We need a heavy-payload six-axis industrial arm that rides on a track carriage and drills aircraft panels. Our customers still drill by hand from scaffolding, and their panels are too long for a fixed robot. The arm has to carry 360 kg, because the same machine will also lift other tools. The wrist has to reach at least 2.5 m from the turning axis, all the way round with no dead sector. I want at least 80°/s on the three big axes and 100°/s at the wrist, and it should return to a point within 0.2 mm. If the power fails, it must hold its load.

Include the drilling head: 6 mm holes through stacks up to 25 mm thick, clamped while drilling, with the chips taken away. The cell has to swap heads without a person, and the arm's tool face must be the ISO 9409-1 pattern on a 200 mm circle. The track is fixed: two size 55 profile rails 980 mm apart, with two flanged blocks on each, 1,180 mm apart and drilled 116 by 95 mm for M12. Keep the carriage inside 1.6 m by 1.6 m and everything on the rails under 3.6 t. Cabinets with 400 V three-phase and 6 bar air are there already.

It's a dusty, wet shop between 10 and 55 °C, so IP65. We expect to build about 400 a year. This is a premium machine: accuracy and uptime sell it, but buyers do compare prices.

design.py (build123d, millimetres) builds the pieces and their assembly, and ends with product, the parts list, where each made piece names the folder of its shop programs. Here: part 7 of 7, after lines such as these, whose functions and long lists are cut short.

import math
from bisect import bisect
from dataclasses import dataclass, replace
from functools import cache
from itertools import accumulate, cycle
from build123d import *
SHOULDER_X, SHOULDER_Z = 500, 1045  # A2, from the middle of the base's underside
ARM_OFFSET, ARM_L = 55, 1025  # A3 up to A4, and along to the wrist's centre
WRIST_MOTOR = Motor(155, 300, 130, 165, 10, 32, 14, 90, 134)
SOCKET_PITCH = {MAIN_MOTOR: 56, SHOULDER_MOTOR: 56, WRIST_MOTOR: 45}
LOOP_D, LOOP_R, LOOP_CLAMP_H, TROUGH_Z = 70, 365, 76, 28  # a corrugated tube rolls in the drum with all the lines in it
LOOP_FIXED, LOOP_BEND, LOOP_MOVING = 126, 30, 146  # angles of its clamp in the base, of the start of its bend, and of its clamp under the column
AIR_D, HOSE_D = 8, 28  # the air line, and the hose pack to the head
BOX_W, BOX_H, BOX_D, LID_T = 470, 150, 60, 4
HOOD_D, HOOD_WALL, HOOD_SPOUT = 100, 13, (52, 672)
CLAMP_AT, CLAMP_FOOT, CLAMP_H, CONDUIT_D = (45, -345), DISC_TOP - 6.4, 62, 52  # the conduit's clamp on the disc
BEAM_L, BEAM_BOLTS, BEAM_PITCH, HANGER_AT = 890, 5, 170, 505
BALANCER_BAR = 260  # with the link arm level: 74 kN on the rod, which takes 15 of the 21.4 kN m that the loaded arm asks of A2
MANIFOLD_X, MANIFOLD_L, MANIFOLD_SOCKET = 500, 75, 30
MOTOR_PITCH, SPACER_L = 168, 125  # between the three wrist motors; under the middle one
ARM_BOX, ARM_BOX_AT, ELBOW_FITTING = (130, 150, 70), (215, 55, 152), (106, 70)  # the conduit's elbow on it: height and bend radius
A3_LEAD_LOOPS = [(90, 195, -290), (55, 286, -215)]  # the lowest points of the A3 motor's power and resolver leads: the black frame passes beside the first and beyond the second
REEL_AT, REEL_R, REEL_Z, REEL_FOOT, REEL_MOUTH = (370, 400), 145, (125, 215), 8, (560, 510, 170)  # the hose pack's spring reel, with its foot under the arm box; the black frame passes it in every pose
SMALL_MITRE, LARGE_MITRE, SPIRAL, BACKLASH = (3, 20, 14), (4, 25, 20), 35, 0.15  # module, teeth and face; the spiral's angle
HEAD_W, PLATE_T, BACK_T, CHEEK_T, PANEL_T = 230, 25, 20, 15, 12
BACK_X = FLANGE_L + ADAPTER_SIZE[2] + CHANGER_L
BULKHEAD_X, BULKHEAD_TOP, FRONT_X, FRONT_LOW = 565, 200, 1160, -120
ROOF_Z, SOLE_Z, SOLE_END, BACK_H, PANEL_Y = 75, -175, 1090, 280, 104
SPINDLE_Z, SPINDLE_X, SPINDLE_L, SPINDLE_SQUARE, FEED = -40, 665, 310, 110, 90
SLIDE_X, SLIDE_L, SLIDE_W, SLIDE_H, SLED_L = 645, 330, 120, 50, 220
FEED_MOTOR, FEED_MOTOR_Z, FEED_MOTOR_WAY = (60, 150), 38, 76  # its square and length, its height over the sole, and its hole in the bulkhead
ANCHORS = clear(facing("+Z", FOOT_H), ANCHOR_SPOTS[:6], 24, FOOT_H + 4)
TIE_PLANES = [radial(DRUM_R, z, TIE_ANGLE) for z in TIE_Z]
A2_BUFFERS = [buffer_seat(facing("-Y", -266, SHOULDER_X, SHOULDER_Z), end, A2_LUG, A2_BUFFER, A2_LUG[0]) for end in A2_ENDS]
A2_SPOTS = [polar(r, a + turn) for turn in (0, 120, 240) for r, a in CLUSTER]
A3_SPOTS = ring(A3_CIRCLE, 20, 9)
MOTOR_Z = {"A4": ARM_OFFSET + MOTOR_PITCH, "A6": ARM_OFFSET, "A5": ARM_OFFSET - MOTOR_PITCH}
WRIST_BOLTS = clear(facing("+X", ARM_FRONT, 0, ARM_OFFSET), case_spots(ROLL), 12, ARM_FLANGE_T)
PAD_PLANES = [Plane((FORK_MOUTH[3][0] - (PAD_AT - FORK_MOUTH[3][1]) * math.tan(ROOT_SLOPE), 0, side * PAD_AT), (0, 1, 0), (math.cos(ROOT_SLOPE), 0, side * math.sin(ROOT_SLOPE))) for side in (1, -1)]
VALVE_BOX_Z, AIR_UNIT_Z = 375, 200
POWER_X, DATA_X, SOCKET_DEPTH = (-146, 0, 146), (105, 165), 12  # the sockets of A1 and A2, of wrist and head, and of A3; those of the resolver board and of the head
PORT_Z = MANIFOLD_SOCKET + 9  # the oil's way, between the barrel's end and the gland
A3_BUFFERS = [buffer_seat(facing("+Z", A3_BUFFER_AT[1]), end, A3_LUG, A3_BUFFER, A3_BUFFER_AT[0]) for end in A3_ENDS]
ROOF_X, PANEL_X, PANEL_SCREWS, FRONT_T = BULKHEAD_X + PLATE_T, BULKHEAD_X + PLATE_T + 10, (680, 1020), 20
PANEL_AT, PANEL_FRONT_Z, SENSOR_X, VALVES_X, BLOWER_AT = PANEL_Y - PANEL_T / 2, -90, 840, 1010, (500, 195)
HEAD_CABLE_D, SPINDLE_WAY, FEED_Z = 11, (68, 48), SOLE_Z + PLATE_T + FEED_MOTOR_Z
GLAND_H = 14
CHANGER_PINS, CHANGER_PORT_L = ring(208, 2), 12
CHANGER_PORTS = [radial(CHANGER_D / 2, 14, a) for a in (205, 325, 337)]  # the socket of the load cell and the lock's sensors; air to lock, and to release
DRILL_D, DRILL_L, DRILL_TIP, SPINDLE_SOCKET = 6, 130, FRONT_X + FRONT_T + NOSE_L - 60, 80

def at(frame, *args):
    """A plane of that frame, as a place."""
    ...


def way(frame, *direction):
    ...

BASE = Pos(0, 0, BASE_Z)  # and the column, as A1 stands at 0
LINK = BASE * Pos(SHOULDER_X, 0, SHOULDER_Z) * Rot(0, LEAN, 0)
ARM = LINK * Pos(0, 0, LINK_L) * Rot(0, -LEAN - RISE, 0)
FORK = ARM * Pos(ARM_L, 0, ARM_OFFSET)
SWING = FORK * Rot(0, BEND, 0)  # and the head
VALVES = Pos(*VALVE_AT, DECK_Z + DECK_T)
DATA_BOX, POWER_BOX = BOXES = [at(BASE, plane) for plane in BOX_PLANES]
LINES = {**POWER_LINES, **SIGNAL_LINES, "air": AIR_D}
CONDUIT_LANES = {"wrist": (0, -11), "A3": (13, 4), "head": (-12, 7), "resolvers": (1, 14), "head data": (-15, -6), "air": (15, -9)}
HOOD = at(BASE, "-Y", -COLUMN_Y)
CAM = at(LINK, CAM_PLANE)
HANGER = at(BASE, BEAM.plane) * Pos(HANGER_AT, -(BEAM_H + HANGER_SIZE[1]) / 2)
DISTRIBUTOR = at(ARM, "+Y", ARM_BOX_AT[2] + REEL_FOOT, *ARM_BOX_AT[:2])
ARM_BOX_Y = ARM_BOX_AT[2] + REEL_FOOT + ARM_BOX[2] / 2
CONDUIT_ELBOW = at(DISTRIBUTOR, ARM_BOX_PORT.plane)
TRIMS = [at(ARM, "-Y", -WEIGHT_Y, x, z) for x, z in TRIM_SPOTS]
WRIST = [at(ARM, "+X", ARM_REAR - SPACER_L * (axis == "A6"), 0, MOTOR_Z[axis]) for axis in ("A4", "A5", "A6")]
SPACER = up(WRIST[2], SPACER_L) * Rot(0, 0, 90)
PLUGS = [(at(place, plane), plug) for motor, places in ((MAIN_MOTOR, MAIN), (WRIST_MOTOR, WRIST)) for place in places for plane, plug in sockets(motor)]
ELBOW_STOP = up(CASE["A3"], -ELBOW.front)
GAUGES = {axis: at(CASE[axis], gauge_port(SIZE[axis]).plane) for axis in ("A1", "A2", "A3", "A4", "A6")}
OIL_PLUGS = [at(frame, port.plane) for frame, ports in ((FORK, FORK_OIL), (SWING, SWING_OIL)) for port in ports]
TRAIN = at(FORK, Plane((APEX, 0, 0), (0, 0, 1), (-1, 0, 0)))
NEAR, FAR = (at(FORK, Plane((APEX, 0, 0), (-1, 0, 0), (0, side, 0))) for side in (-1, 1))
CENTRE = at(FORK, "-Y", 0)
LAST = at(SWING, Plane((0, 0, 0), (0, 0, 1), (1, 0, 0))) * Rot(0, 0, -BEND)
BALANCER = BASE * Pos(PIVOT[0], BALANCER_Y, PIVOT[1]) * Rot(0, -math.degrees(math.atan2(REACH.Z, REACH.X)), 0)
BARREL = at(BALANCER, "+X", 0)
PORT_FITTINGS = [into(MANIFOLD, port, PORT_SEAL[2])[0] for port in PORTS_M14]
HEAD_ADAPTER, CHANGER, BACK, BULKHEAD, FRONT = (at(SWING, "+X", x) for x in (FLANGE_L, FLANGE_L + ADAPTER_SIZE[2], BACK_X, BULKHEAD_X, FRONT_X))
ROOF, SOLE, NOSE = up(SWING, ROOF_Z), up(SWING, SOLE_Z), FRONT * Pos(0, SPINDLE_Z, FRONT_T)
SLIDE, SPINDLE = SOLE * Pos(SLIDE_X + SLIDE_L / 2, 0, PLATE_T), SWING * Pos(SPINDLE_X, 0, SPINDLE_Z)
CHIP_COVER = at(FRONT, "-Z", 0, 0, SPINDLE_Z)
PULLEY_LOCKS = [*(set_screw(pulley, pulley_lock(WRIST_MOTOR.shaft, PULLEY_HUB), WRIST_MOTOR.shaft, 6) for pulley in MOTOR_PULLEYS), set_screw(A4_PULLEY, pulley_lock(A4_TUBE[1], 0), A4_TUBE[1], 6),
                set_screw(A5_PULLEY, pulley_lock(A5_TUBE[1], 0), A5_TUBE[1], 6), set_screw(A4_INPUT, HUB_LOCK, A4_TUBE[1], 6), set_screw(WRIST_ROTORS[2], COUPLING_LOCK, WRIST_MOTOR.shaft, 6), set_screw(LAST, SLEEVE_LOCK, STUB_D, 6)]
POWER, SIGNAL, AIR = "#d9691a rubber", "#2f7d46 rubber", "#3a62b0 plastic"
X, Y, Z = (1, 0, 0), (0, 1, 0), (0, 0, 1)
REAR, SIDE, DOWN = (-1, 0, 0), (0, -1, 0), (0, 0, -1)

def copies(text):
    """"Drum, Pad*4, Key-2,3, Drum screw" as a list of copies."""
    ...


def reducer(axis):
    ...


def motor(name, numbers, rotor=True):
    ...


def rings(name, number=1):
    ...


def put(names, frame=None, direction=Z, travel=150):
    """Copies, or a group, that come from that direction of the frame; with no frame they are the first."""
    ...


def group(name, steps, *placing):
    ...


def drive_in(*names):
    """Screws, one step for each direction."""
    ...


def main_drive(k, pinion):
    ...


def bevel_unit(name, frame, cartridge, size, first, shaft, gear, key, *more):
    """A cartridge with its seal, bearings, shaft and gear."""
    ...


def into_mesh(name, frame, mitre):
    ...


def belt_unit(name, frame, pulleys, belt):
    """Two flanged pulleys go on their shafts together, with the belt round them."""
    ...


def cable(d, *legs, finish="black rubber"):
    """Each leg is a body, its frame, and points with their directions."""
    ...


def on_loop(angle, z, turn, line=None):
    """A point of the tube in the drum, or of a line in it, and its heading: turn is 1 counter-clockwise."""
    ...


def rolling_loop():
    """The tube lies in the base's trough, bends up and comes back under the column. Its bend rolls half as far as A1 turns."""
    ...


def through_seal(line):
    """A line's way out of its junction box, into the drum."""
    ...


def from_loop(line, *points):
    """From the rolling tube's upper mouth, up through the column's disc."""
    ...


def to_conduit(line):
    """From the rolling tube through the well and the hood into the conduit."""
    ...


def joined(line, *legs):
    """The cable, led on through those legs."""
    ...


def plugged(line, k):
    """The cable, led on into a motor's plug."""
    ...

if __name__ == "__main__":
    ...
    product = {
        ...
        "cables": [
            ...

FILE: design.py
            cable(LINES["valves"], ("base", DATA_BOX, ((DATA_X[1], -8, BOX_D + LID_T - 16), DOWN), ((140, -14, 26), REAR), ((38, -15, 28), REAR), *through_seal("valves")),
                  ("base", BASE, ((-395, 60, 310), (0.1, 0.7, -0.7)), ((-335, 225, 110), (0.3, 0.6, -0.7)), ((-365, 300, 62), (-0.7, 0.7, 0))), ("base", VALVES, ((180, -60, 230), Z), ((110, -60, VALVE_BOX_Z - 20), REAR)), finish=SIGNAL),
            rolling_loop(), plugged(from_loop("A1"), 0), plugged(from_loop("A1 resolver"), 1),
            plugged(from_loop("A2", ((-250, 90, 880), (0.4, 0.45, 0.8)), ((-20, 300, SHOULDER_Z), X)), 2),
            plugged(from_loop("A2 resolver", ((-262, 120, 880), (0.35, 0.5, 0.8)), ((-20, 350, SHOULDER_Z), X)), 3),
            joined(from_loop("pressure", ((-270, -110, 860), (0.4, -0.4, 0.8)), ((-220, -230, 925), (0.4, -1, 0))), ("cylinder", BALANCER, ((330, 96, 0), X), ((MANIFOLD_X + PORT_Z - 14, 96, 0), X))),
            *(to_conduit(line) for line in CONDUIT_LANES),
            cable(AIR_D, ("base", VALVES, ((95, -32, AIR_UNIT_Z), X), ((130, -32, 240), Z), ((90, -32, VALVE_BOX_Z - 75), Z)), finish=AIR),
            cable(AIR_D, ("base", VALVES, ((110, -45, VALVE_BOX_Z - 40), X), ((165, -45, 230), DOWN)), ("base", BASE, ((-350, 300, 72), (0.7, -0.7, -0.1)), ((-290, 250, 84), (1, 0, 0.2)), on_loop(LOOP_FIXED + 4, TROUGH_Z + LOOP_CLAMP_H, -1, "air")), finish=AIR),
            cable(CONDUIT_D, ("column", BASE, ((-354, -288, HOOD_SPOUT[1]), X), ((*CLAMP_AT, CLAMP_FOOT + CLAMP_H), X), ((320, -480, 790), (0.62, -0.25, 0.74))),
                  ("link arm", LINK, ((-22, -525, 110), (0.1, 0, 1)), ((-8, -520, 400), Z), ((-13, -520, 1080), Z)),
                  ("forearm", ARM, ((140, -550, 20), (0.88, 0.1, 0.45)), ((272, -340, 165), (0.2, 0.82, 0.53)), ((236, -110, 236), (-0.2, 1, 0.08))), ("forearm", CONDUIT_ELBOW, ((0, -ELBOW_FITTING[1] - 12, ELBOW_FITTING[0]), Y)), finish="black plastic"),
            *(plugged(cable(d, ("forearm", ARM, ((ARM_BOX_AT[0] - 20 * k, ARM_BOX_Y, -20 - GLAND_H), DOWN), (A3_LEAD_LOOPS[k], REAR)), finish=finish), 4 + k) for k, d, finish in ((0, 15, POWER), (1, 7, SIGNAL))),

            *(plugged(cable(d, ("forearm", ARM, ((150 - GLAND_H, ARM_BOX_Y - 5 + 14 * lane, z), REAR), ((-180, ARM_BOX_Y + 14 * lane, z), REAR), ((-335 - SPACER_L * (axis == "A6") - SOCKET_PITCH[WRIST_MOTOR] * k, 205 + 16 * k, MOTOR_Z[axis] * 0.85 + 15), (-1, 0, (MOTOR_Z[axis] - z) / 500))), finish=finish), 6 + 2 * n + k)
              for n, (axis, lane) in enumerate((("A4", 0), ("A5", 1), ("A6", 2))) for k, d, z, finish in ((0, 11, 104, POWER), (1, 7, 115, SIGNAL))),
            cable(HOSE_D, ("forearm", ARM, ((280 + GLAND_H, ARM_BOX_Y, ARM_OFFSET), X), ((REEL_AT[0] + 10, ARM_BOX_Y + 88, 76), (0, 1, 0.2)), ((REEL_AT[0] + 6, REEL_AT[1] - 44, REEL_Z[0] - 42), Y))),
            cable(HOSE_D, ("forearm", ARM, ((REEL_MOUTH[0] - 40, *REEL_MOUTH[1:]), X), (REEL_MOUTH, X)), ("fork", FORK, ((-60, 470, 150), (1, 0.05, 0))),
                  ("flange", SWING, ((400, 400, 130), (0.6, -0.5, -0.6)), ((410, 250, -110), (-0.4, -0.6, -0.6)), ((315, 75, -176), SIDE))),
            *(cable(6, ("flange", CHANGER, ((side * 75, z, 14), (side, 0, 0)), ((side * out, z + 35, 14), (side * 0.7, 0.7, 0))), ("flange", at(CHANGER, port), ((0, 0, CHANGER_PORT_L + 25), (0, side * 0.6, -0.8)), ((0, 0, CHANGER_PORT_L), DOWN)), finish=finish)
              for port, side, z, out, finish in zip(CHANGER_PORTS, (-1, 1, 1), (-175, -165, -190), (145, 125, 165), (SIGNAL, AIR, AIR))),
            cable(HEAD_CABLE_D, ("flange", SWING, ((BACK_X + BACK_T, 30, -185), X), ((470, 54, -60), (0.2, 0.1, 1)), *(((x, *SPINDLE_WAY), X) for x in (BULKHEAD_X, ROOF_X, 800)), ((844, SPINDLE_WAY[0], 4), DOWN)),
                  ("sled", SWING, *(((x, SPINDLE_WAY[0], SPINDLE_Z), REAR) for x in (800, SPINDLE_X + SPINDLE_SOCKET)))),
            cable(HEAD_CABLE_D, ("flange", SWING, ((BACK_X + BACK_T, -10, -185), X), ((SLIDE_X - FEED_MOTOR[1], 0, FEED_Z), X))),
            cable(6, ("flange", SWING, ((BACK_X + BACK_T, 55, -196), X), ((520, 128, -225), (1, 0.2, 0.3)), ((700, 128, 110), (0.5, -0.1, 0.85)), ((SENSOR_X - 75, 20, 135), X))),
            cable(12, ("flange", SWING, ((BACK_X + BACK_T, -35, -190), X), ((560, -35, -222), X), ((VALVES_X - 75, -35, SOLE_Z - 12), X))),
            cable(AIR_D, ("flange", SWING, ((VALVES_X - 40, 90, SOLE_Z - 12), Y), ((880, 140, -150), (-1, 0, 0.5)), ((640, 135, 110), (-0.45, 0, 0.9)), ((565, 125, BLOWER_AT[1] + 33), (-1, -0.3, 0)), ((BLOWER_AT[0] + 25, 75, BLOWER_AT[1] + 35), SIDE)), finish=AIR),
            cable(16, ("flange", SWING, ((FRONT_X + FRONT_T / 2, HEAD_W / 2, SPINDLE_Z), Y), ((1080, 180, 10), (-1, 0, 0.4)), ((600, 170, BLOWER_AT[1]), REAR), ((BLOWER_AT[0], 75, BLOWER_AT[1]), SIDE))),
        ],
        "order": [
            put("Side bar*2"), put("Cross bar-1", BASE, SIDE), put("Cross bar-2", BASE, Y), *drive_in("Carriage bolt"), put("Runner plate*2, Guide plate*2", BASE), put("Deck", BASE), put("Pad*3, Rear pad", BASE), put("Base dowel, Sword dowel", BASE),
            *group("turntable", [
                put("Base"), put("Large dowel-1", BASE, Z, 30), put(reducer("A1"), BASE, Z, 300), *drive_in("A1 case screw"), put("Gauge cartridge-1", GAUGES["A1"], Z, 30), put("Loop clamp-1", BASE, Z, 200),
                *group("drum", [put("Drum"), put("Loop shelf", BASE), put("Tie mount*2", at(BASE, TIE_PLANES[0]), DOWN, 20), *drive_in("Tie mount screw")], BASE, Z, 500), *drive_in("Drum screw"),
                *group("trailing stop", [put("Stop frame"), put("Stop block, A1 buffer*2", BASE), put("Stop rod", BASE, Y, 560), put("Stop set screw", BASE, Z, 40)], BASE), *drive_in("Stop screw"),
                put("Motor adapter", BASE), *drive_in("Adapter screw"), put("Shaft seal-1", BASE), put("Adapter O-ring", BASE, Z, 60),
                *group("column", [put("Column"), put("Loop clamp-2, Large dowel-2", BASE, DOWN, 40)], BASE, Z, 300), *drive_in("A1 output screw")], BASE),
            *({"put": [f"{name}-{k + 1}"], "path": [[0, 0, 120], [x / 2, y / 2, 0]]} for name in ("Anchor washer", "Anchor bolt") for k, (x, y) in enumerate(ANCHORS.spots)),
            put("Anchor washer-7,8", BASE, DOWN, 40), *drive_in("Rear anchor bolt"),
            put("Signal cable seal, Power cable seal", DATA_BOX, Z, 40), put("Column cable seal", BASE, Z, 40), {"put": ["Drum door-1"], "path": [[6, 6, 0], [4, 150, 0], [150, 150, 0]]}, *drive_in("Door screw"),
            put("Junction box*2", DATA_BOX), *drive_in("Box screw"), put("Standoff*6", DATA_BOX), put("Resolver board", DATA_BOX), *drive_in("Board screw"), put("Earth lug*2", DATA_BOX), put("Contact washer*2", DATA_BOX), *drive_in("Earth screw"), put("Box gasket*2", DATA_BOX),
            put("Data lid, Power lid", DATA_BOX), *drive_in("Lid screw"), put("Data socket*2, Power socket*3", DATA_BOX), *drive_in("Data socket screw", "Power socket screw"),
            *group("valves", [put("Valve bracket"), put("Valve box, Air unit", BASE, SIDE), *drive_in("Valve screw")], BASE, Y), *drive_in("Bracket screw"),
            *main_drive(0, "Short pinion"), put("Conduit clamp", BASE, Z, 40),
            put("Shaft seal-2, Large dowel-3", BASE, SIDE, 250), put(reducer("A2"), BASE, SIDE, 300), *drive_in("A2 case screw"), *(put(f"A2 buffer-{k + 1}", at(BASE, seat.plane), Z, 20) for k, seat in enumerate(A2_BUFFERS)), put("Gauge cartridge-2", GAUGES["A2"], Z, 20), *main_drive(1, "Long pinion-1"),
            *group("link arm", [put("Link arm"), put("Hole plug-13,14,15,16", LINK, SIDE, 40), put("Large dowel-4, Middle dowel-2", LINK, Y, 30)], LINK, SIDE, 300), put(f"A2 washer*{len(A2_SPOTS)}", LINK, SIDE, 40), *drive_in("A2 output screw"), put("Range cam", CAM, Z, 300), put("Cam dog", CAM, Z, 300), *drive_in("Cam screw", "Dog screw"),
            *group("counterbalance", [
                put("Barrel"), put("Manifold", BARREL), put("Cylinder eye", BARREL, DOWN),
                *group("piston and rod", [put("Piston rod"), put("Piston", BARREL, DOWN), put("Piston seal", BARREL, DOWN, 60)], BARREL, Z, 500),
                *group("gland", [put("Gland"), put("Rod seal", BARREL, DOWN, 40), put("Rod wiper", BARREL, Z, 20), put("Gland O-ring", BARREL, DOWN, 40)], BARREL), *drive_in("Gland screw"), put("Rod eye", BARREL),
                put("Eye bearing-1", BASE, Y, 60), put("Eye bearing-2", BASE, SIDE, 60), put("Eye seal-1", BASE, Y, 20), put("Eye seal-2", BASE, SIDE, 20), put("Breather", BALANCER, DOWN, 30),
                put(rings("Spherical"), BASE, SIDE, 80), put("Eye circlip", BASE, SIDE, 40), put("Pivot sleeve-1", BASE, Y, 40),
                put("Accumulator seal*2", BARREL, DOWN, 20), put("Accumulator*2", BARREL, DOWN),
                *(put(name, place, Z, 60) for k, (place, fitting) in enumerate(zip(PORT_FITTINGS, ("Pressure gauge", "Filling valve-1", "Filling valve-2", "Pressure switch", "Relief valve"))) for name in (f"Port seal-{k + 1}", fitting))], BARREL, DOWN, 300),
            *group("rear pin", [put("Rear pin"), put("Pivot cap", BASE, Y, 220), put("Pivot sleeve-2", BASE, Y, 220)], BASE, SIDE, 220),
            put("Front pin", BASE, SIDE, 220), *drive_in("Rear pin screw", "Front pin screw"), put("Grease nipple", BASE, SIDE, 20),
            *group("arm", [
                put("Forearm"), put("Shaft seal-3", ARM, SIDE), put("Middle dowel-1", ARM, SIDE, 30), put(reducer("A3"), ARM, SIDE), put("Inspection plug*2, Hole plug*6", ARM, SIDE), put("Inspection plug-3,4, Hole plug-7,8,9,10,11,12", ARM, Y), put("Belt eccentric*4", ARM, REAR, 30),
                *group("elbow stop", [put("Elbow stop"), *(put(f"Buffer-{k + 1}", at(ELBOW_STOP, seat.plane), Z, 20) for k, seat in enumerate(A3_BUFFERS))], ELBOW_STOP), *drive_in("A3 case screw", "Elbow stop screw"), put("Gauge cartridge-3", GAUGES["A3"], Z, 30),
                *group("wrist", [
                    put("Fork"), put("Hole plug-17,18,19", FORK, SIDE, 80), put("Hole plug-20,21,22", FORK, Y, 130), *(put(f"A5 buffer-{k + 1}", at(FORK, plane), Z, 40) for k, plane in enumerate(PAD_PLANES)), *(put(f"Oil plug-{k + 1}", OIL_PLUGS[k], Z, 20) for k in (0, 1)),
                    put("Middle dowel-4", FORK, REAR, 30), put("Small dowel-1", FORK, Y, 130),
                    *group("A6 shaft", [put("A6 shaft"), *(put(name, TRAIN, DOWN, 200) for name in ("Steady ring-2", "Needle cage", "Cage spacer", "Small shim-4")), put("Gear key-2", TRAIN, X, 30),
                                        put("Small bevel gear", TRAIN, DOWN), put("Pilot spacer", TRAIN, DOWN), put("Small shim-5", TRAIN, DOWN, 30), put("Steady ring-1", TRAIN, Z, 620)], TRAIN, Z, 220),
                    *(put(name, FORK, X, 40) for name in (rings("Pilot"), "End washer-5", "End screw with thread lock-5", "Pilot cap")), *drive_in("Pilot cap screw"),
                    *group("A5 tube", [put("Large cartridge"), put("Tube seal", TRAIN, Z, 40), *group("tube and bearing", [put("A5 tube"), put(rings("Large", 4), TRAIN, DOWN, 80)], TRAIN), put(rings("Large", 3), TRAIN, DOWN, 40),
                                       put("Large shim-2", TRAIN, DOWN, 40), put("Gear key-1", TRAIN, X, 80), put("Large bevel gear", TRAIN, DOWN, 40)], TRAIN, Z, 1150), put("End seal", TRAIN, Z, 60), *drive_in("Tube cartridge screw"),
                    *group("swing", [put("Swing housing"), bevel_unit("last shaft", LAST, "Small cartridge-2", "Small", 5, "Small bevel shaft-3", "Small bevel gear-2", 3, put("Coupling sleeve", LAST), put("Set screw-7", PULLEY_LOCKS[6], Z, 30)),
                                     put("@last shaft", LAST, Z, 240), *drive_in("Last cartridge screw"),
                                     put("Small dowel-3", LAST, Z, 30), put(reducer("A6"), LAST), *drive_in("A6 case screw"), *group("flange", [put("Tool flange"), put("Small dowel-4", LAST, DOWN, 30)], LAST),
                                     *drive_in("Flange screw with thread lock"), put("Gauge cartridge-5", GAUGES["A6"], Z, 30),
                                     *(put(f"Oil plug-{k + 1}", OIL_PLUGS[k], Z, 20) for k in (2, 3))], SWING, X, 300),
                    put("Small dowel-2", FORK, Y), put(reducer("A5"), FORK, Y), *drive_in("A5 case screw", "A5 output screw"), put("Long gauge cartridge", FORK, Z, 60),
                    *(put(f"{name}-{k + 1}", FORK, side, 60) for name in ("Pipe grommet", "Oil pipe") for k, side in enumerate((Z, DOWN))),
                    bevel_unit("centre shaft", CENTRE, "Trunnion", "Small", 3, "Small bevel shaft-2", "Small bevel pinion-2", 2), into_mesh("centre shaft", CENTRE, SMALL_MITRE), *drive_in("Trunnion screw"), put(rings("Support"), CENTRE), put("Circlip", CENTRE),
                    bevel_unit("near shaft", NEAR, "Small cartridge-1", "Small", 1, "Small bevel shaft-1", "Small bevel pinion-1", 1), into_mesh("near shaft", NEAR, SMALL_MITRE), *drive_in("Near cartridge screw"),
                    bevel_unit("far shaft", FAR, "Long cartridge", "Large", 1, "Large bevel shaft", "Large bevel pinion", 4), into_mesh("far shaft", FAR, LARGE_MITRE), *drive_in("Far cartridge screw"),
                    *belt_unit("near belt", NEAR, "Wrist pulley-1,2", "Wrist belt-1"), *belt_unit("far belt", FAR, "Wrist pulley-3, Far pulley", "Wrist belt-2"),
                    put("End washer-1,2", NEAR), put("End washer-3,4", FAR), put("End screw with thread lock-1,2", NEAR), put("End screw with thread lock-3,4", FAR),
                    put("Roller spacer", FAR), put("Roller hub-1, Roller shell-1", NEAR), put("Roller hub-2, Roller shell-2", FAR), *drive_in("Near roller screw", "Far roller screw"), put("Wrist cover-1", NEAR), put("Far cover", FAR), *drive_in("Cover screw"),
                    *group("A4 gear", [put(reducer("A4")), *group("A4 tube", [put("A4 tube"), put("Tube bearing", TRAIN), put("Key-5,6", TRAIN, X, 30), put("A4 pulley", TRAIN), put("Set screw-3", PULLEY_LOCKS[2], Z, 30)], TRAIN),
                                       put("Set screw-5", PULLEY_LOCKS[4], Z, 30), *group("wrist housing", [put("Wrist housing"), put("Middle dowel-3", TRAIN, DOWN, 30), put("Middle dowel-5", TRAIN, Z, 30)], TRAIN, Z, 950),
                                       *drive_in("A4 case screw"), put("Screw plug", ARM, Z, 40), put("Gauge cartridge-4", GAUGES["A4"], Z, 30)], TRAIN, Z, 1100),
                    *drive_in("A4 output screw"), put("Key-7", TRAIN, X, 60), put("A5 pulley", TRAIN), put("Set screw-4", PULLEY_LOCKS[3], Z, 30), put(rings("Large", 5), TRAIN, Z, 80), put("Key-8", TRAIN, X, 60)], ARM, X, 900),
                *({"put": [f"{name}-{k + 1}"], "path": [[back * v for v in way(ARM, *REAR)], [60 * v for v in way(ARM, 0, *place)]]} for name, back in (("Wrist washer", 10), ("Wrist screw", 60)) for k, place in enumerate(WRIST_BOLTS.spots)),
                {**put("Motor belt*2"), "in_place": "threaded"},  # through the motors' bores; the outer motors then go in off centre to hook them
                *(step for k in (0, 1) for step in group(f"A{k + 4} motor", [put(motor("Wrist", k + 1)), put(f"Motor pulley-{k + 1}", WRIST[k]), put(f"Set screw-{k + 1}", PULLEY_LOCKS[k], Z, 30)], WRIST[k], DOWN)),
                *drive_in("Wrist motor screw"), put("Motor spacer", SPACER, DOWN),
                *group("A6 motor", [put(motor("Wrist", 3)), put("Coupling", WRIST[2]), put("Set screw-6", PULLEY_LOCKS[5], Z, 30)], WRIST[2], DOWN), *drive_in("A6 motor screw"), *main_drive(2, "Long pinion-2"),
                put("Hose reel", DISTRIBUTOR), put("Arm box", ARM, DOWN), put("Arm box screw", DISTRIBUTOR, Z, 120), put("Conduit elbow", ARM)], ARM, Y, 300),
            put(f"A3 washer*{len(A3_SPOTS)}", LINK, SIDE, 40), *drive_in("A3 output screw"), put("Counterweight", ARM, REAR, 500), *drive_in("Weight screw"), put("Trim plate*3", TRIMS[0]), *drive_in("Trim bolt", "Trim screw"),
            *(put(f"Large plug-{k + 1}, Motor plug-{k + 1}", PLUGS[2 * k][0], Z, 40) for k in range(3)), put("Motor plug-4,5,6,7,8,9", ARM, Y, 40),
            *group("hood", [put("Cable hood"), put("Conduit fitting-1", BASE, X, 60), put("Fitting screw", BASE, X, 70)], HOOD), *drive_in("Hood screw"), put("Hood lid", HOOD), *drive_in("Hood lid screw"),
            *group("frame", [put("Frame beam"), put("Rear leg, Middle leg, Front leg, Hanger", BASE, Y), put("Short rung, Long rung", BASE, Y), put("Eye bolt", HANGER, SIDE, 60), put(f"Line clamp*{BEAM_BOLTS}", BASE, Y), *drive_in("Beam bolt")], BASE, Y, 400),
            *drive_in("Frame screw with thread lock"), put("Flange dowel", BACK), put("Head adapter", BACK), *drive_in("Head screw"), put("Tool changer", BACK), *drive_in("Changer screw"),
            put("Changer plate", BACK), *group("head back", [put("Back plate"), put("Cheek*2", BACK), *drive_in("Cheek screw")], BACK), *drive_in("Back plate screw"),
            *group("head", [put("Bulkhead"), put("Grommet", BACK, Z, 40), put("Chip blower", BACK, DOWN), *drive_in("Blower screw"), *group("roof", [put("Roof"), put("Sensor box", ROOF), *drive_in("Sensor screw")], BACK), put("Sole", BACK), put("Plate dowel*4", BACK, DOWN, 50), *drive_in("Plate screw")], BACK),
            *drive_in("Bulkhead screw"), *group("spindle", [put("Feed bed, Feed sled"), put("Spindle dowel, Spindle pin", SLIDE, Z, 40), put("Spindle housing, Spindle shaft", SLIDE), put("Drill", SLIDE, X), *drive_in("Spindle screw")], BACK, Z, 650),
            put("Plate dowel-7, Bed pin", SWING, DOWN, 50), *drive_in("Slide screw"),
            put("Side panel-1", SWING, SIDE), put("Side panel-2", SWING, Y), *drive_in("Panel screw"), *group("front", [put("Front plate"), put("Chip cover", CHIP_COVER, Z, 40), *drive_in("Chip cover screw")], BACK), put("Plate dowel-5,6", BACK, Z, 50), *drive_in("Front screw", "Front panel screw"), put("Pressure foot", BACK), *drive_in("Foot screw"),
            put("Air coupling, Valve block", SWING, DOWN), put("Tool coupling", SWING, DOWN), *drive_in("Block screw"),
        ],
        "show": [{"move": {"feed": FEED, "spindle": 1440}, "seconds": 0.8}, {"move": {"feed": 0, "spindle": 2160}, "seconds": 0.5},
                 {"move": {"A1": -60, "A2": -25, "A3": 20, "A4": 80, "A5": -70, "A6": 120}, "seconds": 1.6}, {"move": {"A1": -10, "A2": 14, "A3": 12, "A4": 0, "A5": -45, "A6": 0}, "seconds": 1.6},
                 {"move": {"feed": FEED, "spindle": 3600}, "seconds": 0.8}, {"move": {"feed": 0, "spindle": 4320}, "seconds": 0.5}],
        # The dowel holes between the head's plates are reamed through both pieces at a trial assembly, with the drill centred in the nose.
        "tolerances": {"together": [["Sole", "Bulkhead"], ["Bulkhead", "Roof"], ["Roof", "Front plate"]]},
        "stands": False,
        "mounted": copies("Runner plate*2, Guide plate*2"),
        "spec": {"grams": 2350000 + 720000 + 90000, "volts": 400, "watts": 13500, "ip": 65, "loads": [{"in": "Barrel-1", "bar": BALANCER_BAR}]},  # the first mass is the arm's; those of the carriage and of frame and head are estimates
    }
